**Six-axis hexapod positioning stage**

**Who needs it**
- Photonics labs, university groups and small assembly shops that align fibres, waveguides and camera sensors.
- They order from our catalogue, bolt the stage to a table themselves and expect it to work with our controller.

**What it must do**
- Carry 50 N (5 kg), centred on a horizontal 125 mm top plate.
- Move from mid travel, one axis at a time: X ±15 mm, Y ±13 mm, Z ±6 mm, both tilts ±7.5°, turn about Z ±15°. Rotations are about the middle of the top face.
- Reach 12 mm/s in X and in Y anywhere in that travel.
- Make repeatable steps of 0.2 µm.
- Hold position and load with the power off.

**Size and mass**
- Base footprint within a 220 mm circle.
- No more than 170 mm high at mid travel.
- No more than 2.5 kg.

**What it must fit**
- Table: M6 holes on a 25 mm grid. Also our adapter plates: three M4 screws on a 190 mm circle, 120° apart.
- Top face: six M6 on a 100 mm circle, the first on X; four M6 on a 50 mm square, first corner 15° from X; two 4 mm dowels on an 80 mm circle, on a line 60° from X.
- Controller: one 67-way Micro-D cable, with 24 V for motors at up to 0.4 A each and 5 V for sensors. It divides sine and cosine position signals by 32.

**Environment and upkeep**
- Dry, clean laboratory; no liquids.
- Top plate and base on one earth.
- Our workshop must be able to replace a single worn drive.

**Volume and making**
- 150 a year.
- We have our own machining, sheet-metal and assembly shops. Outside suppliers cover castings, mouldings, extrusions, printed parts, heat treatment, plating, circuit boards and standard components.

## Design

**What one strut has to do**

A hexapod leaves me six legs and two plates to arrange. I could slide the feet of fixed-length legs along the base, but with legs leaning about 23°, ±6 mm of height takes about 30 mm of slide at every foot. Six such slides with their motors would crowd a 220 mm base. I choose legs that change length.

I put the lower balls in three pairs, 79 mm out and 24 mm apart, and the upper balls in pairs turned by 60°, 48 mm out and 23 mm apart. With the top face at 151 mm, the balls are 122.4 mm apart in height and 51.0 mm sideways. A strut is then 132.6 mm long and leans 22.6°.

I aim a little beyond the brief: ±17, ±15 and ±7 mm, tilts of ±9° and ±8.5°, and ±18° of turn. Taken one at a time, these need strut lengths from 125.9 mm (at full tilt) to 140.0 mm (at full X). I set the hard stops at 125 and 141 mm, with limit sensors 0.5 mm inside them.

At mid travel the payload puts 50 / (6 × cos 22.6°) = 9 N on each strut. The platform's own weight and the far poses raise that; my estimate is 20 N at worst, still to be tested. I rate a strut at 30 N, with 60 N peak.

Speed is hardest at the end of X, where one strut leans most. At 15 mm its X component is 65.9 / 139.0 = 0.47, so 12 mm/s of platform asks 5.7 mm/s of the strut.

**Six struts that have to pass each other**

A motor in line with the screw would be simplest. Gearmotor, shaft, nut with bearings, and rod bushes add up to 51.5 + 9.5 + 33 + 36 = 130 mm. Even at the full 170 mm height, a closed strut has only about 119 mm between its joints. So the 14 mm motor lies beside the screw and drives it through spur gears.

That makes a 38 mm housing at one end of each strut. If all the housings were down, two neighbours would have about 30 mm between their axes where they need 38. I turn every second strut upside down. A housing then stands beside a 20 mm tube, which needs 29 mm. All six struts are still made of the same pieces.

**A screw without play or brakes**

A ball screw would run easily but could be driven back by the load, so I couldn't count on it to hold without six brakes. I use a ground M4 x 0.5 screw in a bronze nut. Its lead angle is 2.5°, while a greased thread at a friction of 0.15 has a friction angle of nearly 10°, so it holds by itself.

A second bronze half-nut takes up the play. A spring of about 35 N presses it the same way as the payload, so the screw stays on one flank until a strut is pulled by more than its 30 N rating.

The motor gives 6 mN m at 10,000 rpm. A 3.9:1 planetary head and gears of 32 and 100 teeth make 12.2:1. The nut gets 6 × 12.2 × 0.85 = 62 mN m, and the strut runs at 10,000 / 12.2 × 0.5 / 60 = 6.8 mm/s. A two-stage head of about 15:1 would leave 1.8 mm/s, too slow.

Raising 30 N takes (30 + 35) × 1.84 × 0.218 = 26 mN m in the main thread and about 8 in the take-up half. Guide and bearings bring my estimate to 38.

A preloaded pair of 8 x 16 x 4 angular-contact bearings carries the nut. The 8 mm stainless rod slides in two PTFE-lined bushes. An aluminium block on the rod runs in a slot of the body on two acetal pads, one sprung, and stops the rod from turning. The slot's ends are the hard stops.

The position disc sits on the gear wheel, at the nut, so gear play doesn't enter the reading. It has 800 lines: 0.5 mm / 800 / 32 = 20 nm per count.

**Joints that lean past 40°**

Flexures would be free of play, but made slim enough to bend some 20° either way they would be soft under the load. I use 8 mm zirconia balls on steel stems, each seated in a bronze cup and held by a bronze retainer. A 40 N wave spring exceeds the rated 30 N pull. A knurled stainless collar closes the joint.

The stem must be thin to let the strut lean, so its 2.6 mm neck is the critical section. A strut blocked at the current limit may push about 152 N, by my estimate. At 45° of lean the neck sees 152 × sin 45° × 5.0 / 1.73 = 311 MPa in bending plus 20 MPa direct, before any notch effect. I take 42CrMo4 at 30 HRC, with about 750 MPa of yield, and give the root a 0.5 mm radius. A notch factor of about 1.5 there makes some 500 MPa. But the 152 N assumes a thread friction of 0.15, and a slicker thread pushes harder: the current limit has to be set from measured thrust before release. A hardened cross pin carries pull from ball to stem.

**Plates, covers and twelve leads**

At 150 stages a year, 900 strut bodies included, I mill and turn rather than pay for casting dies. Base, top plate and bodies are 6061-T6. The base is a 200 mm disc, 10 mm thick, with three flats and pockets beneath. The top plate is 12 mm thick with a 50 mm opening. Each upper pair of balls shares one black socket let in flush, so no socket rim stands below the plate for the collars to hit. The motor covers are 0.8 mm stainless, laser-cut and folded.

Each strut has a motor lead and a signal lead, both 3 mm. They leave by grooves lined with neoprene sleeves, loop in the middle and go down past a hub, where three clamps grip them. Each strut's pair ends in one 14-way plug, 16 mm wide, that drops through a 17 mm hole to a board under the base. That board carries the Micro-D connector. A wire bonds the top plate to the base across the ceramic balls.

**Building it and opening it again**

Each strut is built and wired as a unit, with its seats pressed into loose parts so that no press force goes through screw or bearings. The legs stand in their sockets in a fixture, their nuts and plugs go in from below, and the clamps follow. Then the top plate comes down, on dowels already pressed into it.

To change a drive, the workshop lifts three bonded caps, takes off the plate, the top socket that the leg shares with its neighbour and the bottom cover, frees the leg's leads from their clamp and removes the leg, while the fixture holds the others. The stage then needs calibrating again.

**Against the brief**

- Payload of 50 N: to be tested at the ends of travel; estimated 20 N a strut against 30 N rated.
- Top plate: met, 125 mm.
- Travel: met on all six axes, one at a time.
- Speed: met; X asks 5.7 mm/s and Y 5.1 mm/s of the 6.8 available.
- Steps of 0.2 µm: to be tested. The count is 20 nm, but friction decides the step.
- Holding without power: met by the thread.
- Footprint, height, mass: the first two met at 200 mm and 151 mm; mass not shown. It is nominally 2.2 kg, but my tally of the pieces comes nearer 2.4 kg, with little to spare below 2.5. The first stage has to be weighed, and the plates lightened if it is over.
- Table, adapter, top-face and controller fits: met, with six M6 clearance holes on the 25 mm grid, three for M4 on 190 mm, ten M6 threads and two dowel holes placed as asked, and the 67-way Micro-D.
- Clean, dry room: met; there are no seals, and the covers have open edges.
- Common earth: met.
- Replacing one drive: met, at the price of three caps to bond again.
- Volume of 150: not shown. Machining and sheet work suit our shops, but their hours have to be worked out; not costed.

Some tight places stay open. By my estimate neighbouring struts pass within 0.5 mm at the worst combined pose, which has to be worked out with tolerances. At combined tilts beyond the rating, a cover's tip can brush the top plate, so the controller must bar those poses. One lead has only about 1 mm of length to spare and needs a longer loop. Cover corners can swing a few millimetres past the base's rim; the catalogue must show that space. A 5 kg load out on the bolt circle would ask an estimated 38 N of a strut, above its rating though below its peak, so the catalogue must rule it out unless the strut's rating is raised.

design.py (build123d, millimetres) builds the pieces and their assembly, and ends with product, the parts list, where each made piece names the folder of its shop programs. Its other words: bodies: what moves as one, the first standing still; joins: how the copies of a body hold; joints: a tree, each at 0 in the pose drawn; stops: copies that meet at the end of a range; loops: pins that close a linkage; couples: gears, screws, belts and cables; cables: drawn only; order: each copy with the way it comes from, and how far; show: about six seconds of the product at work; carries: the load of its use; yearly: how many are made in a year; spec: the ratings, loads, sizes and flows of such a product; drives: what moves each axis; tools: tool points with their payload. Part 1 of 3:

FILE: design.py
"""Six-strut positioning stage, 125 mm top plate, 50 N: six like screw struts between twelve preloaded ball joints."""

import math

from build123d import *


# ---------------------------------------------------------------- Layout
MID_HEIGHT = 151
POSE = {"z": -6.5, "w": -1.8}
TRAVEL = {"x": 17, "y": 15, "z": 7, "u": 9, "v": 8.5, "w": 18}  # of the top face's middle, each way, one axis at a time
CORNERS = (-90, 30, 150)  # the lower pairs of joints
SIDES = (-30, 90, 210)  # the upper pairs, the base's flats and the cable clamps
FOOT_OUT, FOOT_APART = 79, 24
HEAD_OUT, HEAD_APART = 48, 23
BALL_RISE = 3.3  # from a plate's face to the centre of a ball
SPIN = {1: -15, 2: -35, 3: -28, 4: -28, 5: -38, 6: -23}  # each strut's turn about its own axis
STRUTS = tuple(SPIN)
CAP_TURN = {2: 33, 6: -55}  # where the end caps stop when screwed home
SHORTEST, LONGEST = 125, 141  # ball to ball, on the hard stops
FOOT_CONE, HEAD_CONE, SPIN_PLAY = 15, 20, 15
EDGE, LEAD_IN = 0.3, 0.5
PITCH = {1.6: 0.35, 2: 0.4, 2.5: 0.45, 3: 0.5, 4: 0.7, 6: 1}
CLEAR = {1.6: 1.7, 2: 2.4, 2.5: 2.9, 3: 3.4}  # clearance holes, ISO 273
FINE = 0.5  # pitch of the fine threads
PRESS, PIN_PRESS, SLIP, PLUG_GRIP = 0.04, 0.02, 0.02, 0.02  # on a diameter or width

# ---------------------------------------------------------------- Base
BASE_D, BASE_T, BASE_FLAT = 200, 10, 75
BASE_BEVEL, BASE_BEVEL_ANGLE, BASE_CHAMFER = 6, 30, 1
FIX_CIRCLE, FIX_D, NOTCH_D, NOTCH_DEPTH, NOTCH_FLARE = 190, 4.4, 10, 6.6, 24  # for M4 socket screws
TABLE_HOLES = [(75, 0), (-75, 0)] + [(x, y) for x in (25, -25) for y in (50, -50)]  # M6 on an optical table's 25 mm grid
TABLE_D, TABLE_BORE, TABLE_DEPTH = 6.6, 11, 6.5
EARTH_AT = (52.5, 0)
BASE_TAPS = [EARTH_AT] + [(side * x, y) for x, y in ((60, 0), (30, -83.5)) for side in (-1, 1)]  # M4
WELL_D, WELL_DEPTH, DUCT_W = 80, 8, 35  # cable well and duct in the underside
RIB_H, RIB_FROM, RIB_ANGLE = 2, 27.5, 14  # three ribs in the well's floor give the hub's screws 4 mm of grip
MOUTH_W, MOUTH_FROM, MOUTH_DEPTH = 47.4, 57.5, 9.1  # the duct's mouth takes the connector
REBATE_D, REBATE_DEPTH, LEDGE = 95, 2.7, 3
RELIEF_D, RELIEF_OUT, REAR_RELIEF = 21, 59.5, (41.5, 61)  # lightening pockets under the corners and beside the duct
SIDE_POCKET, POCKET_R = (51, 71, 44), 4.5  # from, to and angle of two more
LID_T, LID_PLAY, LID_CIRCLE, LID_ANGLES = 1, 0.3, 87, (45, 135, 225, 315)
DROP_D, DROP_OUT = 17, 30  # a strut's two leads pass the base with their plug on
PLUG_W, PLUG_H, PLUG_T, PLUG_SCREWS = 56.8, 7.8, 2.4, 51.2  # Micro-D 67-way, MIL-DTL-83513
PLUG_SEAT, PLUG_Z = 73.5, 6.5  # a hood 13 high clears the table
PLUG_BODY, PLUG_SHELL, PLUG_THREAD_DEPTH = (47, 4.5, 5), (45.3, 4.7, 4.7), 6

# ---------------------------------------------------------------- Cable hub and clamps
HUB_D, HUB_T, HUB_FLAT = 95, 10, 24
HUB_HOLLOW_D, HUB_HOLLOW_DEPTH = 32, 6.5
HUB_SCREW_OUT, HUB_DOWEL_OUT = 31, 37.5
HUB_DOWEL_D, HUB_DOWEL_DEPTH, HUB_THREAD_DEPTH, CLAMP_THREAD_DEPTH, HARNESS_THREAD_DEPTH = 3, 6.5, 7, 6, 5
CLAMP_SCREWS, CLAMP_SCREW_Z = 15, 4.5
CLAMP_WALL, CLAMP_BACK, CLAMP_HOLLOW_DEPTH, CLAMP_ACCESS_D = 2.5, 5, 8.5, 6
LEAD_D, LEAD_PLACES = 3, (-17.5, -12.5, 12.5, 17.5)
LEAD_NOTCH_W, LEAD_GRIPPED = LEAD_D + 0.2, LEAD_D - 0.2  # a clamp presses the jacket out of round and leaves it its whole section
TAIL_D = 1.1  # a lead's bare cores and drain wire fan out flat, at most three deep, from the jacket's end to the plug
TIE_W, TIE_T, TIE_HEAD, TIE_BITE = 2.5, 1, (4.5, 3.5, 4), 0.2

# ---------------------------------------------------------------- Top plate
TOP_D, TOP_T, TOP_OPENING = 125, 12, 50
TOP_CHAMFER, TOP_UNDER_CHAMFER = 1, 2
TOP_CIRCLE, TOP_SQUARE, TOP_SQUARE_TURN = 100, 50, 15  # M6
TOP_DOWEL_CIRCLE, TOP_DOWEL_TURN, TOP_DOWEL_D, TOP_DOWEL_DEPTH = 80, 60, 4, 7
CAP_IN, CAP_OUT, CAP_ANGLE, CAP_R = 38, 60, 25, 2.5
CAP_T, CAP_SINK, CAP_PLAY = 0.5, 1, 0.2
TOP_EARTH_OUT, TOP_EARTH_TURN, TOP_EARTH_DEPTH = 34, 150, 8.5
TOP_POCKET, TOP_POCKET_DEPTH = (41, 58, 44), 10  # from, to and angle of the lightening pockets beneath
TWIN_L, TWIN_W, TWIN_R, TWIN_PLAY, TWIN_LEAD_IN = 36, 18, 6, 0.3, 0.7  # one socket, let into the plate, takes both balls of a pair
TWIN_SCREW_D, TWIN_SCREW_L, TWIN_SCREW_OUT, HEAD_SCREW_SEAT, HEAD_BORE_D = 2.5, 8, 5.5, -3.7, 5  # under the cap
TWIN_DOWEL_D, TWIN_DOWEL_L, TWIN_DOWEL_AT, TWIN_DOWEL_DEPTH = 2.5, 8, (5.5, 6.3), 3

# ---------------------------------------------------------------- Ball joint; z runs from the ball's centre into the strut
BALL_D, BALL_FILM, BALL_BORE_FLOOR = 8, 0.02, 2.5  # the stem reaches well past the centre, so that the load doesn't prise the ball
STEM_D, STEM_NECK_D, STEM_NECK_TO, STEM_ROOT_R = 3, 2.6, 0.3, 0.5  # the neck clears the retainer to 47 degrees of lean
STEM_COLLAR_D, STEM_COLLAR_T, STEM_FLATS, STEM_TAIL = 6, 0.8, 4.5, 3  # the flats clock it in its socket
STEM_SEAT_L, STEM_SEAT_R, STEM_NUT_ROOM = 6.4, 1.1, 9
SPIN_PIN_D, SPIN_PIN_L, SPIN_PIN_RISE = 1.5, 8, 30
CROSS_HOLE_D, CROSS_HOLE_FROM, HEAD_PIN_L = 1.55, -2.8, 6  # each ball is pinned through its stem, the upper ones by a sunk pin
SOCKET_D, SOCKET_T, SOCKET_FLATS, SOCKET_SINK = 20.5, 2, 19, 0.5
SOCKET_BOSS_D, SOCKET_BOSS_L, SOCKET_FLOOR, SOCKET_FLOOR_D, DISH_ANGLE = 12, 4.5, -1.7, 7.2, 82
SOCKET_SCREW_OUT, SOCKET_TURN = 8.4, 28
BASE_SOCKET_SCREWS = (0, 180)
SOCKET_SCREW_L, SOCKET_BORE_D, FOOT_SCREW_SEAT = 10, 4.3, 1.7
COLLAR_D, COLLAR_FROM, COLLAR_LIP, COLLAR_CHAMFER = 16, 4.5, 0.8, 0.6
KNURL_TEETH, KNURL_ROWS, KNURL_DENT, KNURL_DEPTH = 42, 10, 0.7, 0.09
NOSE_D, NOSE_FACE, SHOULDER = 14, 8.5, 12  # M14 x 0.5
RETAINER_D, RETAINER_TIP, RETAINER_MOUTH, RETAINER_FLARE = 11, -2.4, 66, 50  # mouth: degrees from the ball's pole
RETAINER_FLANGE_D, RETAINER_FLANGE, RETAINER_TRAVEL = 13.3, 7.2, 0.6  # the spring's travel: seating takes 0.08, and the rest is for scatter and wear
RETAINER_BACK = NOSE_FACE - RETAINER_TRAVEL
RETAINER_STOP_D, RETAINER_LIFT = 11.6, 0.1  # under a pull beyond the preload it lands on the collar's lip and spares the spring
WINDOW_W, WINDOW_TO, WINDOW_R = 5, 4, 1.5  # one window, for the spin pin; the lip runs on unbroken behind the ball
KEY_PIN_L, KEY_PIN_Z, KEY_PIN_TIP, KEY_SLOT_W, KEY_SLOT_TO = 6, 6.6, 4.7, 1.7, 4.85  # a spring pin in the seat keeps the retainer from turning
KEY_TURN = -60  # a seat's pin stands at this angle to the motor
WAVE_BORE, WAVE_DRAWN_IN = 11.7, 0.15  # four turns of 0.8 x 0.35 strip: 40 N and 980 MPa with the ball seated, 1180 MPa on the stop
SEAT_RIM, SEAT_SPIGOT_D, SEAT_END, SEAT_HOLE = 2.9, 6, 12, 3

# ---------------------------------------------------------------- Strut; z from the housing's ball, x toward the motor
HOUSING_D, CAP_RIM, SEAM, HOUSING_TO, CONE_TO = 38, 17, 19, 44, 57
TUBE_D, TUBE_END, RING_D, RING_FROM, RING_R = 20, 117, 21, 115, 1  # the ring passes the next strut's housing in every pose
FLATS, FLATS_FROM, FLATS_BLEND = 19.4, 45.5, 1.5
SPANNER_W, SPANNER_FROM, SPANNER_FLOOR = 4.5, 8.3, 15.3
CAP_THREAD_D, CAP_PITCH, CAP_END, CAP_WALL = 35, 0.75, 23, 1.7
CHAMBER_D, FLOOR, FLOOR_BACK = 34.2, 38.5, 43  # gear chamber
BEARING_BORE, BEARING_D, BEARING_W, BEARING_FROM = 8, 16, 4, 42  # two angular-contact bearings back to back
BEARING_TO = BEARING_FROM + 2 * BEARING_W
LOCK_D, LOCK_BORE, LOCK_NOSE = 18, 13.6, 0.9  # M18 x 0.5
NUT_ROOM_D, NUT_ROOM_TO, ROD_ROOM_D = 13, 62, 9
ROD_D, ROD_PLAY, ROD_END, ROD_HOLLOW_TO = 8, 0.03, 64, 32  # from the rod's own ball
BUSH_D, REAR_BUSH, REAR_BUSH_L, FRONT_BUSH_L, BUSH_FLANGE_D, BUSH_FLANGE_T = 10, 75, 6, 4.5, 15, 1  # ISO 3547
MOUTH_D, MOUTH_FLOOR = 17, 110.5  # the collar dips into the tube
GUIDE_AT, GUIDE_L, GUIDE_W, GUIDE_SLOT_W, GUIDE_RELIEF_D = 39.5, 8, 6.6, 7, 2.2  # a block in a notch of the rod takes the screw's torque
GUIDE_SEAT, GUIDE_STEP, GUIDE_TOP, GUIDE_SCREW_Z, VANE_T, VANE_TIP = 2.5, 5.7, 7.7, -2.1, 0.8, 9.9
PAD_D, PAD_L, PAD_AT, PAD_PLAY = 2.5, 1.5, (5.6, 2), 0.04  # two acetal pads run on the slot's anodised walls
PAD_SPRING_D, PAD_SPRING_WIRE, PAD_SPRING_COILS, PAD_SPRING_FREE, PAD_SPRING_L = 2.4, 0.4, 4, 4.2, 3  # 10 N: no play up to 55 mN m
BAY_X, BAY_FROM, BAY_W = 14, 27.8, 19.2  # the housing is open under the cover
DECK_X, DECK_W, BOARD_DECK_X, BOARD_DECK = 10.5, 25, 7.2, (64, 109.5)
BODY_RELIEF_D, BODY_RELIEF_DEPTH, BODY_RELIEF_OUT, BODY_RELIEF_ANGLES = 6, 6, 13.5, (110, 140, 170, 230, 260, 290)  # lightening holes
GROOVE_Z = 86  # a lead leaves by each flat
GROMMET_D, GROMMET_FROM, GROMMET_L = 3.8, -9, 15  # a rubber sleeve lines its groove and runs on past the cover's edge
GROOVE_W, GROOVE_DEPTH = GROMMET_D - 0.2, GROMMET_D + 0.1  # the groove's walls grip the sleeve, and the cover passes clear over it
GROOVE_Y = FLATS / 2 - GROOVE_DEPTH + GROMMET_D / 2
COVER_SCREW_X, COVER_SCREWS_APART = 0.5, 7
COVER_T, COVER_R, COVER_GAP = 0.8, 0.8, 0.3
COVER_FROM, COVER_TO, COVER_BACK, COVER_KNEE, COVER_TIP, COVER_EDGE = 27, 114.5, 28, 96.5, 20, -2
FLAP_W, RELIEF_L, COVER_NOTCH = 19, 1.2, (0.7, 4)

# ---------------------------------------------------------------- Drive
SCREW_D, LEAD, SCREW_END, SCREW_PILOT_D, SCREW_PILOT_L, SCREW_STUB_L = 4, 0.5, 98, 5.5, 1.5, 5
SCREW_SLOT, SCREW_ROOM_D = 1, 4.3
NUT_FROM, NUT_THREAD_FROM, NUT_FLANGE_D, NUT_FLANGE_T, NUT_END = 27.3, 42, 11, 0.5, 53.3
DOG_W, DOG_FROM, DOG_PLAY = 2.5, 51.3, 0.03  # the take-up half turns with the nut
TAKE_UP_FROM, TAKE_UP_FLANGE, SPRING_FROM, TAKE_UP_END, TAKE_UP_D, TAKE_UP_BODY_D = 51.8, 53.7, 54.3, 60, 9, 6.6
SLEEVE_D, SLEEVE_THREAD_D, SLEEVE_LIP_D, SPRING_TO, SLEEVE_END = 11.8, 10, 7, 59.9, 60.6  # M10 x 0.5
SPRING_D, SPRING_WIRE, SPRING_COILS, SPRING_FREE = 9, 1, 2, 9.1  # 35 N as fitted, more than the rated pull, so the screw stays on the rigid nut's flank
MODULE, WHEEL_TEETH, PINION_TEETH, BACKLASH = 0.3, 100, 32, 0.03
CENTRES = MODULE * (WHEEL_TEETH + PINION_TEETH) / 2
WHEEL_FROM, WHEEL_W, WHEEL_RECESS_D, WHEEL_RECESS, WHEEL_HUB_D, WHEEL_STEP_D = 28.8, 3, 25, 1.5, 12, 14
WHEEL_HOLE_D, WHEEL_HOLE_OUT = 2.5, 10  # a pin spanner holds the spindle while the ring nut is tightened
KEY_W, KEY_L, KEY_Z, KEY_FLOOR, KEYWAY_TO = 2, 6, 35, 2.8, 5  # DIN 6885 A 2 x 2 x 6
KEYWAYS = 3  # the wheel goes on by the one that puts the disc's index a third of a turn or more from the origin's edge
RING_NUT_D, RING_NUT_T, RING_NUT_FLATS = 13, 2.5, 11
DISC_D, DISC_T, DISC_FROM, DISC_TRACK = 22, 0.5, 35.3, 10.2  # 800 lines and an index mark
PINION_FROM, PINION_W, PINION_HUB_D, PINION_HUB_TO, SET_SCREW_Z = 28.6, 3.4, 7, 34.8, 33.3
PINION_NECK_D, PINION_TO = 5.2, 36.2  # it passes between the motor's screws
MOTOR_D, GEARHEAD_L, MOTOR_L, MOTOR_PILOT_D, MOTOR_SCREWS = 14, 15.5, 51.5, 6, 10
SHAFT_D, SHAFT_L, SHAFT_FLAT, TAG_Y, TAG_L = 3, 9.5, 1.3, 3.5, 2
GEARHEAD_RATIO, MOTOR_MNM, MOTOR_RPM = 3.9, 6, 10000
BRACKET_T, BRACKET_FROM, BRACKET_TO, BRACKET_THROAT, BRACKET_SCREW = 2, 9.4, 26, 13, (11.6, 7)
FITTED_D, FITTED_L, FITTED_THREAD_L, FITTED_DEPTH = 2.5, 3, 4, 1.2  # the bracket's two shoulder screws, in reamed seats, fix the gears' centres
FITTED_SLOT_L = 2.8  # one passes a reamed hole, the other a slot that points at it and takes up the scatter of their distance
CHANNEL_W = 9  # for the gearhead and the encoder's wires

# ---------------------------------------------------------------- Boards
BOARD_T, BOARD_HOLE = 1, 2.2
ENCODER_D, ENCODER_BORE, ENCODER_CUT, ENCODER_TURN = 33.2, 13.2, 5.5, 20
ENCODER_SCREW_OUT, ENCODER_SCREW_ANGLES, ENCODER_PADS_AT, ENCODER_WIRES_D = 14.1, (140, 260), (4.3, 10.6), 1.2
BOARD_X, BOARD_FROM, BOARD_TO, BOARD_W, BOARD_WAIST, BOARD_WAIST_W = 11.2, 70, 110.5, 18.6, (84, 93), 12
BOARD_SCREWS = [(78, 6.9), (96.5, -6.9)]  # along and across the strut
SPACER_D, SPACER_T = 4.5, 6
LIMIT_EARLY, ORIGIN_LENGTH = 0.5, 128.7  # the limits trip so far before the hard stops; the origin is dark in any shorter strut
SENSOR, SENSOR_SLOT = (2.6, 4.5, 2.9), (2, 2)  # slotted light barrier
ENCODER_SOCKET_AT, MOTOR_SOCKET_AT, LEAD_SOCKET_AT = (72.5, 0), (93, 0), (106.5, 0)
LEAD_WAYS, MOTOR_WAYS, ENCODER_WAYS = 14, 2, 8
LEAD_HEADER, MOTOR_HEADER = ((4.3, ways + 2, 2.9) for ways in (LEAD_WAYS, MOTOR_WAYS))  # depth, width and height; JST SH, 1.0 pitch
ENCODER_HEADER = (2.7, 8.6, 1.75)  # JST SUR, 0.8 pitch
HEADER_WALL, HEADER_BACK, HEADER_KEY, PLUG_OUT = 0.4, 1.3, 0.2, 2
HARNESS_OUT, HARNESS_FLAT, HARNESS_SCREW_OUT, HARNESS_LOBE_D, HARNESS_NECK_W, HARNESS_END_W, HARNESS_END_L = 19.2, 22.2, 24, 6, 14, 44, 6  # the base's board
LUG_D, LUG_T, LUG_L, LUG_BARREL = 8, 0.8, 14, 3.6  # ring terminal for M4

UP = (Align.CENTER, Align.CENTER, Align.MIN)
DOWN = (Align.CENTER, Align.CENTER, Align.MAX)
LEFT = (Align.MIN, Align.CENTER)


def sin(degrees):
    return math.sin(math.radians(degrees))


def cos(degrees):
    return math.cos(math.radians(degrees))


def polar(radius, angle, across=0):
    """A point so far out along a direction, and so far to its left."""
    return (radius * cos(angle) - across * sin(angle), radius * sin(angle) + across * cos(angle))


def half_section(points):
    """A turned piece's half section from (radius, z) corners; a third number is the radius of the arc that ends there."""
    with BuildSketch(Plane.XZ) as section:
        with BuildLine():
            for a, b in zip(points, points[1:] + points[:1]):
                RadiusArc(a[:2], b[:2], b[2]) if len(b) > 2 else Line(a[:2], b[:2])
        make_face()
    return section.sketch


def three_flats(diameter, flat):
    with BuildSketch() as outline:
        Circle(diameter / 2)
        RegularPolygon(flat, 3, major_radius=False, rotation=CORNERS[0], mode=Mode.INTERSECT)
    return outline.sketch


def sector(inner, outer, angle, corner, play=0.0):
    """A piece of a ring with round corners, about +x, less some play all round."""
    with BuildSketch() as outline:
        Circle(outer - play)
        Circle(inner + play, mode=Mode.SUBTRACT)
        with Locations((play / sin(angle / 2), 0)):
            Polygon((0, 0), polar(2 * outer, -angle / 2), polar(2 * outer, angle / 2), align=None, mode=Mode.INTERSECT)
        fillet([v for v in outline.vertices() if abs(v.Y) > 1], corner - play)
    return outline.sketch


def spur(teeth, first):
    """Involute teeth at 20 degrees; the first tooth's middle lies at that angle."""
    pitch = MODULE * teeth / 2
    base, root, tip = pitch * cos(20), pitch - 1.25 * MODULE, pitch + MODULE
    involute = lambda r: math.degrees(math.tan(a := math.acos(min(base / r, 1))) - a)
    half = lambda r: 90 / teeth - math.degrees(BACKLASH / 2 / pitch) + involute(pitch) - involute(r)
    with BuildSketch() as outline:
        with BuildLine():
            for k in range(teeth):
                middle = first + 360 * k / teeth
                ThreePointArc(*[polar(r, middle - half(r)) for r in (root, pitch, tip)])
                Line(polar(tip, middle - half(tip)), polar(tip, middle + half(tip)))
                ThreePointArc(*[polar(r, middle + half(r)) for r in (tip, pitch, root)])
                Line(polar(root, middle + half(root)), polar(root, middle + 360 / teeth - half(root)))
        make_face()
    return outline.sketch


def drill(at, along, diameter, depth, mouth=0.0):
    """Takes a flat-ended hole out of the part in hand, with a chamfer at its mouth."""
    with Locations(Plane(at, z_dir=along)):
        Cylinder(diameter / 2, depth, align=UP, mode=Mode.SUBTRACT)
        if mouth:
            Cone(diameter / 2 + mouth, diameter / 2, mouth, align=UP, mode=Mode.SUBTRACT)


# ================================================================ Base and cable hub
FEET = {n: polar(FOOT_OUT, CORNERS[n // 2 % 3], FOOT_APART / 2 * (1 if n % 2 else -1)) for n in STRUTS}
FOOT_TURN = {n: CORNERS[n // 2 % 3] + 90 + SOCKET_TURN * (-1 if n % 2 else 1) for n in STRUTS}  # the screws lie across the lean
FOOT_SCREWS = [tuple(Vector(FEET[n]) + polar(SOCKET_SCREW_OUT, FOOT_TURN[n] + a))[:2] for n in STRUTS for a in BASE_SOCKET_SCREWS]
FIX_HOLES = [polar(FIX_CIRCLE / 2, a) for a in CORNERS]
HUB_SCREWS = [polar(HUB_SCREW_OUT, a) for a in CORNERS]
LID_SCREWS = [polar(LID_CIRCLE / 2, a) for a in LID_ANGLES]
HUB_DOWELS = [polar(HUB_DOWEL_OUT, a) for a in CORNERS[1:]]
HARNESS_SCREWS = [polar(HARNESS_SCREW_OUT, a) for a in CORNERS]
HARNESS_TURN = {1: -60, 6: 0, 2: 60, 3: 120, 4: 180, 5: 240}  # where each strut's leads go down
DROPS = [polar(DROP_OUT, a) for a in HARNESS_TURN.values()]
RELIEFS = [polar(RELIEF_OUT, a) for a in CORNERS] + [(side * REAR_RELIEF[0], REAR_RELIEF[1]) for side in (-1, 1)]
SOCKET_HOLE_DEPTH = SOCKET_SINK + SOCKET_BOSS_L + 0.5


def notch_outline(angle):
    """The flared notch round a fixing screw, open to the rim."""
    with BuildSketch() as outline:
        with Locations(Location(polar(FIX_CIRCLE / 2, angle), angle)):
            Circle(NOTCH_D / 2)
            x, y = polar(NOTCH_D / 2, 90 + NOTCH_FLARE)
            far = polar(2 * NOTCH_D, NOTCH_FLARE)
            Polygon((x, -y), (x + far[0], -y - far[1]), (x + far[0], y + far[1]), (x, y), align=None)
    return outline.sketch


def keyhole(diameter, width, length):
    """A round pocket with a duct to the rear."""
    with BuildSketch() as outline:
        Circle(diameter / 2)
        Rectangle(width, length, align=(Align.CENTER, Align.MIN))
    return outline.sketch


def rear_pocket(width, start):
    """Open to the rear flat."""
    with BuildSketch() as outline:
        with Locations((0, start)):
            RectangleRounded(width, BASE_FLAT + 3 * POCKET_R - start, POCKET_R, align=(Align.CENTER, Align.MIN))
    return outline.sketch


WELL, MOUTH = keyhole(WELL_D, DUCT_W, BASE_FLAT), rear_pocket(MOUTH_W, MOUTH_FROM)
HUB_SCREW_SEAT = WELL_DEPTH - RIB_H
WELL_MIDDLE, WELL_BAY = keyhole(2 * RIB_FROM, DUCT_W, BASE_FLAT), sector(RIB_FROM - 2 * POCKET_R, WELL_D / 2, 360 / len(SIDES) - RIB_ANGLE, POCKET_R)  # the floor inside and between the ribs
REBATES = [keyhole(REBATE_D, DUCT_W + 2 * LEDGE, BASE_FLAT), rear_pocket(MOUTH_W + 2 * LEDGE, MOUTH_FROM - LEDGE)]
FLANGE_SEAT = rear_pocket(PLUG_W + 2 * POCKET_R, PLUG_SEAT)


def make_base():
    with BuildPart() as base:
        extrude(three_flats(BASE_D, BASE_FLAT), BASE_T)
        chamfer(base.edges().group_by(Axis.Z)[-1].filter_by(GeomType.LINE), BASE_CHAMFER)
        rim, drop = BASE_D / 2 + 1, (BASE_BEVEL + 1) * math.tan(math.radians(BASE_BEVEL_ANGLE))
        revolve(half_section([(BASE_D / 2 - BASE_BEVEL, BASE_T), (rim, BASE_T - drop), (rim, BASE_T)]), mode=Mode.SUBTRACT)
        for angle in CORNERS:
            extrude(Pos(Z=BASE_T) * notch_outline(angle), -NOTCH_DEPTH, mode=Mode.SUBTRACT)
        for outline, depth in ((WELL, HUB_SCREW_SEAT), (WELL_MIDDLE, WELL_DEPTH), (MOUTH, MOUTH_DEPTH), (FLANGE_SEAT, BASE_T), *[(rebate, REBATE_DEPTH) for rebate in REBATES]):
            extrude(outline, depth, mode=Mode.SUBTRACT)
        for angle in SIDES:
            extrude(Rot(Z=angle) * WELL_BAY, WELL_DEPTH, mode=Mode.SUBTRACT)
        for angle in SIDES[::2]:
            extrude(Rot(Z=angle) * sector(*SIDE_POCKET, POCKET_R), WELL_DEPTH, mode=Mode.SUBTRACT)
        for x, y in RELIEFS:
            drill((x, y, 0), (0, 0, 1), RELIEF_D, WELL_DEPTH)
        for places, d in ((FIX_HOLES, FIX_D), (TABLE_HOLES, TABLE_D), (DROPS, DROP_D), (HUB_SCREWS, CLEAR[3]), (HUB_DOWELS, HUB_DOWEL_D + SLIP), (LID_SCREWS, 2),
                          (FOOT_SCREWS + HARNESS_SCREWS, CLEAR[2]), (FEET.values(), STEM_NUT_ROOM)):
            with Locations(*places):
                Cylinder(d / 2, BASE_T, align=UP, mode=Mode.SUBTRACT)
        for x, y in TABLE_HOLES:
            drill((x, y, BASE_T), (0, 0, -1), TABLE_BORE, TABLE_DEPTH, EDGE)
        for x, y in BASE_TAPS:
            drill((x, y, BASE_T), (0, 0, -1), 4, BASE_T, EDGE)
        for x, y in FEET.values():
            drill((x, y, BASE_T), (0, 0, -1), SOCKET_D + 0.2, SOCKET_SINK)
            drill((x, y, BASE_T - SOCKET_SINK), (0, 0, -1), SOCKET_BOSS_D, SOCKET_HOLE_DEPTH - SOCKET_SINK, EDGE)
        for x, y in FOOT_SCREWS:
            drill((x, y, 0), (0, 0, 1), SOCKET_BORE_D, FOOT_SCREW_SEAT)
        for side in (-1, 1):
            drill((side * PLUG_SCREWS / 2, PLUG_SEAT, PLUG_Z), (0, -1, 0), 2, PLUG_THREAD_DEPTH)
    return base.part


def make_bottom_cover():
    with BuildPart() as cover:
        with BuildSketch():
            add(keyhole(REBATE_D - 2 * LID_PLAY, DUCT_W + 2 * (LEDGE - LID_PLAY), MOUTH_FROM))
            with Locations((0, PLUG_SEAT - LID_PLAY)):
                RectangleRounded(MOUTH_W + 2 * (LEDGE - LID_PLAY), PLUG_SEAT - MOUTH_FROM + LEDGE - 2 * LID_PLAY, POCKET_R - LID_PLAY, align=(Align.CENTER, Align.MAX))
        extrude(amount=LID_T)
        with Locations(*LID_SCREWS):
            Hole(CLEAR[2] / 2)
    return cover.part


def make_hub():
    with BuildPart() as hub:
        extrude(three_flats(HUB_D, HUB_FLAT), HUB_T)
        chamfer(hub.edges().group_by(Axis.Z)[-1], EDGE)
        drill((0, 0, 0), (0, 0, 1), HUB_HOLLOW_D, HUB_HOLLOW_DEPTH)
        drill((0, 0, HUB_T), (0, 0, -1), 4, HUB_T, EDGE)
        for x, y in HUB_SCREWS:
            drill((x, y, 0), (0, 0, 1), 3, HUB_THREAD_DEPTH)
        for x, y in HARNESS_SCREWS:
            drill((x, y, 0), (0, 0, 1), 2, HARNESS_THREAD_DEPTH)
        for x, y in HUB_DOWELS:
            drill((x, y, 0), (0, 0, 1), HUB_DOWEL_D - PIN_PRESS, HUB_DOWEL_DEPTH, EDGE)
        for angle in SIDES:
            for side in (-1, 1):
                drill((*polar(HUB_FLAT, angle, side * CLAMP_SCREWS / 2), CLAMP_SCREW_Z), polar(-1, angle), 3, CLAMP_THREAD_DEPTH)
    return hub.part


def segment(diameter, chord, corner):
    with BuildSketch() as outline:
        Circle(diameter / 2)
        with Locations((chord, 0)):
            Rectangle(diameter, diameter, align=LEFT, mode=Mode.INTERSECT)
        fillet(outline.vertices().group_by(Axis.X)[0], corner)
    return outline.sketch


def clamp_outline():
    return segment(HUB_D, HUB_FLAT, LEAD_IN)


def clamp_hollow():
    return segment(HUB_D - 2 * CLAMP_WALL, HUB_FLAT + CLAMP_BACK, POCKET_R)


def lead_notch(y):
    with BuildSketch() as outline:
        with Locations((HUB_FLAT, y)):
            SlotOverall(2 * LEAD_GRIPPED, LEAD_NOTCH_W)
    return outline.sketch


def make_cable_clamp():
    with BuildPart() as clamp:
        extrude(clamp_outline(), HUB_T)
        chamfer(clamp.edges().group_by(Axis.Z)[-1], EDGE)
        extrude(clamp_hollow(), CLAMP_HOLLOW_DEPTH, mode=Mode.SUBTRACT)
        for y in LEAD_PLACES:  # the jacket bends over a chamfer
            extrude(lead_notch(y), HUB_T, mode=Mode.SUBTRACT)
            extrude(offset(Pos(Z=HUB_T) * lead_notch(y), LEAD_IN, mode=Mode.PRIVATE), -LEAD_IN, taper=45, mode=Mode.SUBTRACT)
        for side in (-1, 1):
            at = (HUB_D / 2, side * CLAMP_SCREWS / 2, CLAMP_SCREW_Z)
            drill(at, (-1, 0, 0), CLAMP_ACCESS_D, 3 * CLAMP_WALL)
            drill(at, (-1, 0, 0), CLEAR[3], HUB_D / 2)
    return clamp.part


# ================================================================ Top plate; its origin is the middle of the top face
HEADS = {n: polar(HEAD_OUT, SIDES[(n - 1) // 2], HEAD_APART / 2 * (-1 if n % 2 else 1)) for n in STRUTS}
HEAD_TURN = {n: SIDES[(n - 1) // 2] + (0 if n % 2 else 180) for n in STRUTS}  # the cross hole looks toward the partner, and stays between seat and lip
TWIN_T = SOCKET_SINK + SOCKET_BOSS_L
TWIN_SCREWS = [(0, side * TWIN_SCREW_OUT) for side in (-1, 1)]  # along the pair, and outward
TWIN_DOWELS = [(side * TWIN_DOWEL_AT[0], side * TWIN_DOWEL_AT[1]) for side in (-1, 1)]
HEAD_SCREWS, HEAD_DOWELS = ([polar(HEAD_OUT + out, a, along) for a in SIDES for along, out in places] for places in (TWIN_SCREWS, TWIN_DOWELS))
TOP_TAPS = [polar(TOP_CIRCLE / 2, a) for a in range(0, 360, 60)] + [polar(TOP_SQUARE / math.sqrt(2), TOP_SQUARE_TURN + a) for a in range(0, 360, 90)]
TOP_DOWELS = [polar(TOP_DOWEL_CIRCLE / 2, TOP_DOWEL_TURN + a) for a in (0, 180)]
TOP_EARTH = polar(TOP_EARTH_OUT, TOP_EARTH_TURN)
TOP_OUTSIDE = [(TOP_D / 2 - TOP_UNDER_CHAMFER, -TOP_T), (TOP_D / 2, TOP_UNDER_CHAMFER - TOP_T), (TOP_D / 2, -TOP_CHAMFER), (TOP_D / 2 - TOP_CHAMFER, 0)]
TOP_INSIDE = [(TOP_OPENING / 2 + LEAD_IN, -TOP_T), (TOP_OPENING / 2, LEAD_IN - TOP_T), (TOP_OPENING / 2, -LEAD_IN), (TOP_OPENING / 2 + LEAD_IN, 0)]


def cap_outline(play=0.0):
    return sector(CAP_IN, CAP_OUT, CAP_ANGLE, CAP_R, play)


def twin_pocket():
    with BuildSketch() as outline:
        with Locations((HEAD_OUT, 0)):
            RectangleRounded(TWIN_W + 2 * TWIN_PLAY, TWIN_L + 2 * TWIN_PLAY, TWIN_R + TWIN_PLAY)
    return outline.sketch


def make_top_plate():
    with BuildPart() as plate:
        revolve(half_section(TOP_OUTSIDE + TOP_INSIDE[::-1]))
        for angle in SIDES:
            extrude(Rot(Z=angle) * cap_outline(), -CAP_SINK, mode=Mode.SUBTRACT)
            pocket = Pos(Z=-TOP_T) * Rot(Z=angle) * twin_pocket()
            extrude(pocket, TWIN_T, mode=Mode.SUBTRACT)
            extrude(offset(pocket, TWIN_LEAD_IN, mode=Mode.PRIVATE), TWIN_LEAD_IN, taper=45, mode=Mode.SUBTRACT)
        for angle in CORNERS:
            extrude(Pos(Z=-TOP_T) * Rot(Z=angle) * sector(*TOP_POCKET, POCKET_R), TOP_POCKET_DEPTH, mode=Mode.SUBTRACT)
        for x, y in TOP_TAPS:
            drill((x, y, 0), (0, 0, -1), 6, TOP_T, EDGE)
        for x, y in TOP_DOWELS:
            drill((x, y, 0), (0, 0, -1), TOP_DOWEL_D, TOP_DOWEL_DEPTH, EDGE)
        for x, y in HEADS.values():
            drill((x, y, TWIN_T - TOP_T), (0, 0, 1), STEM_NUT_ROOM, STEM_TAIL + 0.5)
        for x, y in HEAD_SCREWS:
            drill((x, y, 0), (0, 0, -1), CLEAR[TWIN_SCREW_D], TOP_T)
            drill((x, y, 0), (0, 0, -1), HEAD_BORE_D, -HEAD_SCREW_SEAT)
        for x, y in HEAD_DOWELS:
            drill((x, y, -CAP_SINK), (0, 0, -1), TWIN_DOWEL_D - PIN_PRESS, TOP_T, EDGE)
        drill((*TOP_EARTH, -TOP_T), (0, 0, 1), 4, TOP_EARTH_DEPTH)
    return plate.part


def make_top_cap():
    with BuildPart() as cap:
        extrude(cap_outline(CAP_PLAY), CAP_T)
    return cap.part


# ================================================================ Ball joint
# Turned profiles are (radius, z), with z rising. A base socket's origin is the middle of its seating face.
BALL_OVER_SEAT = BALL_RISE + SOCKET_SINK
SOCKET_OUTSIDE = [(SOCKET_BOSS_D / 2 - 0.01 - LEAD_IN, -SOCKET_BOSS_L), (SOCKET_BOSS_D / 2 - 0.01, LEAD_IN - SOCKET_BOSS_L), (SOCKET_BOSS_D / 2 - 0.01, 0),
                  (SOCKET_D / 2, 0), (SOCKET_D / 2, SOCKET_T - EDGE), (SOCKET_D / 2 - EDGE, SOCKET_T)]
SOCKET_DISH = [(SOCKET_FLOOR_D / 2, SOCKET_FLOOR), (SOCKET_FLOOR_D / 2 + (SOCKET_T - SOCKET_FLOOR) * math.tan(math.radians(DISH_ANGLE / 2)), SOCKET_T)]
STEM_SEAT = SOCKET_FLOOR - STEM_COLLAR_T


def stem_seat_outline():
    with BuildSketch() as outline:
        RectangleRounded(STEM_SEAT_L, STEM_FLATS + 2 * SLIP, STEM_SEAT_R)
    return outline.sketch


def stem_room():
    """The dish, the keyed seat and the pilot hole that a socket has for each stem."""
    with BuildPart() as room:
        revolve(half_section([(0, SOCKET_FLOOR), *SOCKET_DISH, (0, SOCKET_T)]))
        extrude(Pos(Z=STEM_SEAT) * stem_seat_outline(), STEM_COLLAR_T)
        Cylinder((STEM_D + SLIP) / 2, SOCKET_BOSS_L, align=DOWN)
    return room.part


def make_base_socket():
    with BuildPart() as socket:
        revolve(half_section([(0, -SOCKET_BOSS_L)] + SOCKET_OUTSIDE + [(0, SOCKET_T)]))
        with BuildSketch(Plane.XY.offset(-SOCKET_BOSS_L)):
            RegularPolygon(SOCKET_FLATS / 2, 6, major_radius=False)
        extrude(amount=SOCKET_BOSS_L + SOCKET_T, mode=Mode.INTERSECT)
        add(stem_room(), mode=Mode.SUBTRACT)
        with Locations(*[polar(SOCKET_SCREW_OUT, a) for a in BASE_SOCKET_SCREWS]):
            Hole(2 / 2)
    return socket.part


TWIN_STEMS = [(side * HEAD_APART / 2, 0) for side in (-1, 1)]


def twin_outline():
    with BuildSketch() as outline:
        RectangleRounded(TWIN_L, TWIN_W, TWIN_R)
    return outline.sketch


def make_top_socket():  # flush with the plate's underside, so that the collars clear it in every pose
    with BuildPart() as socket:
        extrude(Pos(Z=-SOCKET_BOSS_L) * twin_outline(), TWIN_T)
        chamfer(socket.edges().group_by(Axis.Z)[0], LEAD_IN)
        for x, y in TWIN_STEMS:
            add(Pos(x, y) * Rot(Z=90) * stem_room(), mode=Mode.SUBTRACT)
        with Locations(*TWIN_SCREWS):
            Hole(TWIN_SCREW_D / 2)
        for x, y in TWIN_DOWELS:
            drill((x, y, -SOCKET_BOSS_L), (0, 0, 1), TWIN_DOWEL_D + SLIP, TWIN_DOWEL_DEPTH + 0.2, EDGE)
    return socket.part


STEM_END, STEM_TIP = -SOCKET_BOSS_L - STEM_TAIL, BALL_OVER_SEAT + BALL_BORE_FLOOR
STEM_THREAD_TO = PITCH[3] - SOCKET_BOSS_L  # the plain shank beyond it is the pilot
STEM_STUD = [(STEM_D / 2 - EDGE, STEM_END), (STEM_D / 2, STEM_END + EDGE), (STEM_D / 2, STEM_SEAT), (STEM_COLLAR_D / 2, STEM_SEAT)]
STEM_NECK = [(STEM_COLLAR_D / 2, SOCKET_FLOOR), (STEM_NECK_D / 2 + STEM_ROOT_R, SOCKET_FLOOR), (STEM_NECK_D / 2, SOCKET_FLOOR + STEM_ROOT_R, STEM_ROOT_R), (STEM_NECK_D / 2, STEM_NECK_TO)]
STEM_PIN = [(STEM_D / 2 - 0.02, STEM_NECK_TO + STEM_ROOT_R), (STEM_D / 2 - 0.02, STEM_TIP - EDGE), (STEM_D / 2 - 0.02 - EDGE, STEM_TIP)]
SPIN_PIN_WAY = Vector(0, -cos(SPIN_PIN_RISE), sin(SPIN_PIN_RISE))


def make_stem():  # quenched and tempered bar, 30 HRC
    with BuildPart() as stem:
        revolve(half_section([(0, STEM_END)] + STEM_STUD + STEM_NECK + STEM_PIN + [(0, STEM_TIP)]))
        Box(2 * STEM_COLLAR_D, STEM_FLATS, 4 * BALL_D, mode=Mode.INTERSECT)
        with Locations((0, STEM_NECK_D / 2 + SLIP, STEM_NECK_TO)):  # this flat lets air and spare adhesive out of the ball
            Box(STEM_D, STEM_D, BALL_D, align=(Align.CENTER, Align.MIN, Align.MIN), mode=Mode.SUBTRACT)
        drill(Vector(0, 0, BALL_OVER_SEAT) + SPIN_PIN_WAY * CROSS_HOLE_FROM, SPIN_PIN_WAY, CROSS_HOLE_D, BALL_D)
    return stem.part


def make_ball():
    with BuildPart() as ball:
        Sphere(BALL_D / 2)
        drill((0, 0, BALL_BORE_FLOOR), (0, 0, -1), STEM_D, BALL_D)
        drill(SPIN_PIN_WAY * CROSS_HOLE_FROM, SPIN_PIN_WAY, CROSS_HOLE_D, BALL_D)
    return ball.part


CUP_R = BALL_D / 2 + BALL_FILM  # seat and lip are lapped on a master ball, and run in PFPE grease
SEAT_OUTSIDE = [(BALL_D / 2 - EDGE, SEAT_RIM), (BALL_D / 2, SEAT_RIM + EDGE), (BALL_D / 2, NOSE_FACE), ((SEAT_SPIGOT_D + PRESS) / 2, NOSE_FACE),
                ((SEAT_SPIGOT_D + PRESS) / 2, SEAT_END - EDGE), ((SEAT_SPIGOT_D + PRESS) / 2 - EDGE, SEAT_END)]
SEAT_CUP = [(math.sqrt(CUP_R**2 - SEAT_RIM**2), SEAT_RIM), (SEAT_HOLE / 2, math.sqrt(CUP_R**2 - (SEAT_HOLE / 2) ** 2))]


def make_seat():
    with BuildPart() as seat:
        revolve(half_section(SEAT_OUTSIDE + [(SEAT_HOLE / 2, SEAT_END), SEAT_CUP[1], (*SEAT_CUP[0], CUP_R)]))
        drill((0, 0, KEY_PIN_Z), (1, 0, 0), SPIN_PIN_D, BALL_D)
    return seat.part


LIP = (CUP_R * sin(RETAINER_MOUTH), -CUP_R * cos(RETAINER_MOUTH))
FLARE = (LIP[0] + (LIP[1] - RETAINER_TIP) * math.tan(math.radians(RETAINER_FLARE)), RETAINER_TIP)
SPRING_SEAT = COLLAR_FROM + COLLAR_LIP
RETAINER_OUTSIDE = [(RETAINER_D / 2 - LEAD_IN, RETAINER_TIP), (RETAINER_D / 2, RETAINER_TIP + LEAD_IN), (RETAINER_D / 2, SPRING_SEAT + RETAINER_LIFT), (RETAINER_STOP_D / 2, SPRING_SEAT + RETAINER_LIFT),
                    (RETAINER_STOP_D / 2, RETAINER_FLANGE), (RETAINER_FLANGE_D / 2, RETAINER_FLANGE), (RETAINER_FLANGE_D / 2, RETAINER_BACK)]
RETAINER_INSIDE = [(CUP_R + 0.1 + EDGE, RETAINER_BACK), (CUP_R + 0.1, RETAINER_BACK - EDGE), (CUP_R + 0.1, 1), (CUP_R, 0), (*LIP, CUP_R)]  # it floats round the seat


def make_retainer():
    with BuildPart() as retainer:
        revolve(half_section(RETAINER_OUTSIDE + RETAINER_INSIDE + [FLARE]))
        with BuildSketch(Plane.YZ):
            with Locations((0, WINDOW_TO)):
                RectangleRounded(WINDOW_W, RETAINER_D, WINDOW_R, align=(Align.CENTER, Align.MAX))
        extrude(amount=RETAINER_D, mode=Mode.SUBTRACT)
        with Locations((0, 0, WINDOW_TO)):  # the spin pin passes by this keyway to its window, and the seat's pin stays in it
            Box(KEY_SLOT_TO, KEY_SLOT_W, RETAINER_BACK, align=(Align.MIN, Align.CENTER, Align.MIN), mode=Mode.SUBTRACT)
    return retainer.part


COLLAR_OUTSIDE = [(COLLAR_D / 2 - COLLAR_CHAMFER, COLLAR_FROM), (COLLAR_D / 2, COLLAR_FROM + COLLAR_CHAMFER), (COLLAR_D / 2, SHOULDER - EDGE), (COLLAR_D / 2 - EDGE, SHOULDER)]
COLLAR_BORE, COLLAR_THREAD_FROM = RETAINER_D + 0.1, NOSE_FACE - 0.8


def make_collar():
    with BuildPart() as dent:
        with BuildSketch(Plane.YZ.offset(COLLAR_D / 2 + KNURL_DEPTH)) as mouth:
            RegularPolygon(KNURL_DENT, 4)
        loft([mouth.sketch.face(), Vertex(COLLAR_D / 2 - KNURL_DEPTH, 0, 0)], ruled=True)
    rise, middle = math.pi * COLLAR_D / KNURL_TEETH / 2, (COLLAR_FROM + COLLAR_CHAMFER + SHOULDER - EDGE) / 2
    with BuildPart() as collar:
        revolve(half_section(COLLAR_OUTSIDE + [
            (NOSE_D / 2, SHOULDER), (NOSE_D / 2, COLLAR_THREAD_FROM), ((NOSE_D - FINE) / 2, COLLAR_THREAD_FROM), ((NOSE_D - FINE) / 2, SPRING_SEAT),
            (COLLAR_BORE / 2, SPRING_SEAT), (COLLAR_BORE / 2, COLLAR_FROM)]))
        with Locations(*[Location((0, 0, middle + (row - (KNURL_ROWS - 1) / 2) * rise), (row + 0.5) * 180 / KNURL_TEETH) for row in range(KNURL_ROWS)]):
            with PolarLocations(0, KNURL_TEETH):
                add(dent.part, mode=Mode.SUBTRACT)
    return collar.part


def make_wave_spring():
    with BuildPart() as spring:
        with BuildSketch(Plane.XY.offset(SPRING_SEAT - WAVE_DRAWN_IN)):
            Circle(RETAINER_FLANGE_D / 2)
            Circle(WAVE_BORE / 2, mode=Mode.SUBTRACT)
        extrude(amount=RETAINER_FLANGE - SPRING_SEAT + 2 * WAVE_DRAWN_IN)
    return spring.part


NOSE_RELIEF = 1
NOSE = [(NOSE_D / 2 - 0.4, NOSE_FACE), (NOSE_D / 2, NOSE_FACE + 0.4), (NOSE_D / 2, SHOULDER - NOSE_RELIEF), (NOSE_D / 2 - 0.4, SHOULDER - NOSE_RELIEF), (NOSE_D / 2 - 0.4, SHOULDER)]

# ================================================================ Strut
CAP_RELIEF = 1.2
CAP_OUTSIDE = NOSE + [(COLLAR_D / 2 + LEAD_IN, SHOULDER), (HOUSING_D / 2, CAP_RIM), (HOUSING_D / 2, SEAM - 0.2), (HOUSING_D / 2 - 0.2, SEAM)]
CAP_SPIGOT = [(CAP_THREAD_D / 2 - LEAD_IN, SEAM), (CAP_THREAD_D / 2 - LEAD_IN, SEAM + CAP_RELIEF), (CAP_THREAD_D / 2, SEAM + CAP_RELIEF),
              (CAP_THREAD_D / 2, CAP_END - LEAD_IN), (CAP_THREAD_D / 2 - LEAD_IN, CAP_END)]
CAP_HOLLOW = [(CAP_THREAD_D / 2 - CAP_WALL, CAP_END), (CAP_THREAD_D / 2 - CAP_WALL, CAP_RIM + 1.5), (SPANNER_FROM - 1, SPANNER_FLOOR + 1.2), (SEAT_SPIGOT_D, SHOULDER + 1)]

def make_end_cap():
    with BuildPart() as cap:
        revolve(half_section(CAP_OUTSIDE + CAP_SPIGOT + CAP_HOLLOW + [(0, SHOULDER + 1), (0, NOSE_FACE)]))
        drill((0, 0, NOSE_FACE), (0, 0, 1), SEAT_SPIGOT_D, SHOULDER, EDGE)
        with BuildSketch(Plane.XY.offset(SPANNER_FLOOR)):
            with PolarLocations(SPANNER_FROM + HOUSING_D / 4, 2):
                SlotOverall(HOUSING_D / 2, SPANNER_W)
        extrude(amount=-SPANNER_FLOOR, mode=Mode.SUBTRACT)
    return cap.part


BODY_THREAD_TO, LOCK_THREAD_TO, SEAT_FROM = CAP_END + 1.5, BEARING_FROM - 0.2, BEARING_FROM + 0.8
BODY_HOUSING = [(HOUSING_D / 2 - 0.2, SEAM), (HOUSING_D / 2, SEAM + 0.2), (HOUSING_D / 2, HOUSING_TO)]
BODY_TUBE = [(TUBE_D / 2, CONE_TO), (TUBE_D / 2, RING_FROM), (RING_D / 2, RING_FROM), (RING_D / 2, TUBE_END - RING_R), (RING_D / 2 - RING_R, TUBE_END, -RING_R)]
BODY_MOUTH = [(MOUTH_D / 2 + EDGE, TUBE_END), (MOUTH_D / 2, TUBE_END - EDGE), (MOUTH_D / 2, MOUTH_FLOOR), (BUSH_D / 2 + EDGE, MOUTH_FLOOR), (BUSH_D / 2, MOUTH_FLOOR - EDGE)]
BODY_INSIDE = [(BUSH_D / 2, REAR_BUSH), (ROD_ROOM_D / 2, REAR_BUSH), (ROD_ROOM_D / 2, NUT_ROOM_TO), (NUT_ROOM_D / 2, NUT_ROOM_TO), (NUT_ROOM_D / 2, BEARING_TO),
               (BEARING_D / 2, BEARING_TO), (BEARING_D / 2, SEAT_FROM + EDGE), (BEARING_D / 2 + EDGE, SEAT_FROM), ((LOCK_D - FINE) / 2, SEAT_FROM),
               ((LOCK_D - FINE) / 2, LOCK_THREAD_TO), (LOCK_D / 2, LOCK_THREAD_TO), (LOCK_D / 2, FLOOR), (CHAMBER_D / 2, FLOOR),
               (CHAMBER_D / 2, BODY_THREAD_TO), (CAP_THREAD_D / 2, BODY_THREAD_TO), (CAP_THREAD_D / 2, SEAM)]
COVER_SCREWS = [GROOVE_Z + side * COVER_SCREWS_APART / 2 for side in (-1, 1)]
BRACKET_SCREWS = [(BRACKET_SCREW[0], side * BRACKET_SCREW[1]) for side in (-1, 1)]
ENCODER_SCREWS = [polar(ENCODER_SCREW_OUT, -ENCODER_TURN - a) for a in ENCODER_SCREW_ANGLES]
BODY_RELIEFS = [polar(BODY_RELIEF_OUT, a) for a in BODY_RELIEF_ANGLES]
GUIDE_SLOT = (SHORTEST - GUIDE_AT - GUIDE_L / 2, LONGEST - GUIDE_AT + GUIDE_L / 2)  # its ends are the hard stops
GUIDE_RELIEFS = [(z - end * GUIDE_RELIEF_D / 2 * cos(45), side * (GUIDE_SLOT_W - GUIDE_RELIEF_D * cos(45)) / 2) for end, z in zip((-1, 1), GUIDE_SLOT) for side in (-1, 1)]
SENSORS_AT = {"LOW": GUIDE_SLOT[0] + LIMIT_EARLY, "ORIGIN": ORIGIN_LENGTH - GUIDE_AT - GUIDE_L / 2, "HIGH": LONGEST - LIMIT_EARLY - GUIDE_AT}  # each at an edge of the vane
GUIDE_FLOOR, SPACER_SEAT, SPACER_SEAT_D = ROD_D / 2 - 1, BOARD_X - SPACER_T, SPACER_D + 0.5
SMALL_THREAD_DEPTH, CUTTER_R = 4, 2.2
BODY_POCKETS = [(BAY_X, BAY_FROM, CONE_TO, BAY_W), (DECK_X, FLOOR - 2 * CUTTER_R, CONE_TO, CHANNEL_W),  # floor, from, to and width
                (DECK_X, FLOOR_BACK, BOARD_DECK[0] + 2 * CUTTER_R, DECK_W), (BOARD_DECK_X, *BOARD_DECK, DECK_W)]


def from_outside(x, z):
    """A sketch plane square to x, with its own x along the strut from z."""
    return Plane((x, 0, z), x_dir=(0, 0, 1), z_dir=(1, 0, 0))


def guide_slot_outline(x):
    with BuildSketch(from_outside(x, GUIDE_SLOT[0])) as outline:
        RectangleRounded(GUIDE_SLOT[1] - GUIDE_SLOT[0], GUIDE_SLOT_W, GUIDE_RELIEF_D / 2, align=LEFT)
    return outline.sketch


def groove_outline(side):
    with BuildSketch(Plane((0, side * FLATS / 2, GROOVE_Z), x_dir=(1, 0, 0), z_dir=(0, side, 0))) as outline:
        Rectangle(TUBE_D, GROOVE_W)
    return outline.sketch


def make_strut_body():
    with BuildPart() as body:
        revolve(half_section(BODY_HOUSING + BODY_TUBE + BODY_MOUTH + BODY_INSIDE))
        for side in (-1, 1):
            with BuildSketch(Plane.YZ) as flat:
                with Locations((side * (FLATS + HOUSING_D) / 2, FLATS_FROM)):
                    Rectangle(HOUSING_D, RING_FROM - FLATS_FROM, align=(Align.CENTER, Align.MIN))
                fillet(flat.vertices().group_by(Axis.Y)[0], FLATS_BLEND)
            extrude(amount=HOUSING_D, both=True, mode=Mode.SUBTRACT)
            with Locations((0, side * FLATS / 2, GROOVE_Z)):
                Box(TUBE_D, 2 * GROOVE_DEPTH, GROOVE_W, mode=Mode.SUBTRACT)
            extrude(offset(groove_outline(side), EDGE, mode=Mode.PRIVATE), -EDGE, taper=45, mode=Mode.SUBTRACT)
            for z in COVER_SCREWS:
                drill((COVER_SCREW_X, side * FLATS / 2, z), (0, -side, 0), 2, FLATS / 2 - ROD_D / 2)
        for x, start, end, width in BODY_POCKETS:
            with BuildSketch(from_outside(x, start)):
                RectangleRounded(end - start, width, CUTTER_R, align=LEFT)
            extrude(amount=HOUSING_D, mode=Mode.SUBTRACT)
        extrude(guide_slot_outline(GUIDE_FLOOR), ROD_D, mode=Mode.SUBTRACT)
        extrude(offset(guide_slot_outline(BOARD_DECK_X), EDGE, mode=Mode.PRIVATE), -EDGE, taper=45, mode=Mode.SUBTRACT)
        for z, y in GUIDE_RELIEFS:
            drill((GUIDE_FLOOR, y, z), (1, 0, 0), GUIDE_RELIEF_D, ROD_D)
        for x, y in BODY_RELIEFS:
            drill((x, y, FLOOR), (0, 0, 1), BODY_RELIEF_D, BODY_RELIEF_DEPTH)
        for x, y in BRACKET_SCREWS:
            drill((x, y, FLOOR), (0, 0, 1), 2, FLOOR_BACK - FLOOR)
            drill((x, y, FLOOR), (0, 0, 1), FITTED_D, FITTED_DEPTH)
        for x, y in ENCODER_SCREWS:
            drill((x, y, FLOOR), (0, 0, 1), 2, SMALL_THREAD_DEPTH)
        for z, y in BOARD_SCREWS:
            drill((SPACER_SEAT, -y, z), (1, 0, 0), SPACER_SEAT_D, SPACER_T)
            drill((SPACER_SEAT, -y, z), (-1, 0, 0), 2, SMALL_THREAD_DEPTH)
    return body.part


COVER_W, COVER_OUTER_R = FLATS + 2 * COVER_T, COVER_R + COVER_T
COVER_SLOPE = math.degrees(math.atan2(COVER_BACK - COVER_TIP, COVER_TO - COVER_KNEE))
COVER_STEP = (math.sqrt(HOUSING_D**2 - FLATS**2) / 2 + COVER_GAP, FLATS_FROM + FLATS_BLEND)  # the notch round the housing
SIDE_BEND = (COVER_FROM + COVER_OUTER_R, COVER_KNEE - COVER_OUTER_R * math.tan(math.radians(COVER_SLOPE / 2)))
SIDE_ROOT = COVER_BACK - COVER_OUTER_R
COVER_SIDE = [(SIDE_ROOT, COVER_FROM), (SIDE_ROOT, COVER_KNEE + COVER_OUTER_R / math.tan(math.radians(COVER_SLOPE))), (COVER_TIP, COVER_TO), (COVER_EDGE, COVER_TO),
              (COVER_EDGE, COVER_STEP[1]), COVER_STEP, (COVER_STEP[0], COVER_FROM + COVER_NOTCH[1]),
              (COVER_STEP[0] + COVER_NOTCH[0], COVER_FROM + COVER_NOTCH[1]), (COVER_STEP[0] + COVER_NOTCH[0], COVER_FROM)]


def make_motor_cover():
    def spine(inset):
        knee, tip = (inset * math.tan(math.radians(a / 2)) for a in (COVER_SLOPE, 90 - COVER_SLOPE))
        return [(0, COVER_FROM + inset), (COVER_BACK - inset, COVER_FROM + inset), (COVER_BACK - inset, COVER_KNEE - knee), (COVER_TIP - tip, COVER_TO - inset), (0, COVER_TO - inset)]

    with BuildPart() as cover:
        with BuildSketch(Plane.XZ):  # end flap, back, slope and top flap
            with BuildLine():
                FilletPolyline(*spine(0), radius=COVER_OUTER_R)
                FilletPolyline(*spine(COVER_T), radius=COVER_R)
                for k in (0, -1):
                    Line(spine(0)[k], spine(COVER_T)[k])
            make_face()
        extrude(amount=FLAP_W / 2, both=True)
        drill((0, 0, 0), (0, 0, 1), HOUSING_D + 2 * COVER_GAP, HOUSING_TO)
        drill((0, 0, HOUSING_TO), (0, 0, 1), TUBE_D + 2 * COVER_GAP, TUBE_END)
        for side in (-1, 1):
            root = side * (FLATS / 2 - COVER_R)
            with Locations((SIDE_ROOT - RELIEF_L, root + side * COVER_R, COVER_FROM)):
                Box(COVER_BACK, 2 * COVER_R, COVER_KNEE + RELIEF_L - COVER_FROM, align=(Align.MIN, Align.CENTER, Align.MIN), mode=Mode.SUBTRACT)
            with BuildSketch(Plane((SIDE_ROOT, root, SIDE_BEND[0]))):
                Circle(COVER_OUTER_R)
                Circle(COVER_R, mode=Mode.SUBTRACT)
                Rectangle(COVER_W, COVER_W, align=(Align.MIN, Align.MIN if side > 0 else Align.MAX), mode=Mode.INTERSECT)
            extrude(amount=SIDE_BEND[1] - SIDE_BEND[0])
            with BuildSketch(Plane.XZ.offset(-side * (FLATS + COVER_T) / 2)):
                Polygon(*COVER_SIDE, align=None)
                with Locations(*[(COVER_SCREW_X, z) for z in COVER_SCREWS]):
                    Circle(CLEAR[2] / 2, mode=Mode.SUBTRACT)
            extrude(amount=COVER_T / 2, both=True)
    return cover.part


ROD_R = (ROD_D - ROD_PLAY) / 2
ROD_OUTSIDE = NOSE + [(COLLAR_D / 2, SHOULDER), (COLLAR_D / 2, SHOULDER + 1), (ROD_R, SHOULDER + 1), (ROD_R, ROD_END - LEAD_IN), (ROD_R - LEAD_IN, ROD_END)]
ROD_HOLLOW_D, ROD_SEAT_TO, ROD_THREAD_DEPTH = SEAT_SPIGOT_D - 0.2, SEAT_END + 0.4, SCREW_PILOT_L + SCREW_STUB_L + 1.5


def make_rod():
    with BuildPart() as rod:
        revolve(half_section([(0, NOSE_FACE)] + ROD_OUTSIDE + [(0, ROD_END)]))
        drill((0, 0, NOSE_FACE), (0, 0, 1), ROD_HOLLOW_D, ROD_HOLLOW_TO - NOSE_FACE)
        drill((0, 0, NOSE_FACE), (0, 0, 1), SEAT_SPIGOT_D, ROD_SEAT_TO - NOSE_FACE, EDGE)
        drill((0, 0, ROD_END), (0, 0, -1), SCREW_PILOT_D, SCREW_PILOT_L, EDGE)
        drill((0, 0, ROD_END), (0, 0, -1), 3, ROD_THREAD_DEPTH)
        with Locations((GUIDE_SEAT, 0, GUIDE_AT)):
            Box(ROD_D, ROD_D, GUIDE_L + SLIP, align=(Align.MIN, Align.CENTER, Align.CENTER), mode=Mode.SUBTRACT)
        drill((ROD_D, 0, GUIDE_AT + GUIDE_SCREW_Z), (-1, 0, 0), 2, 2 * ROD_D)
    return rod.part


PAD_FLOOR = GUIDE_SLOT_W / 2 - PAD_L
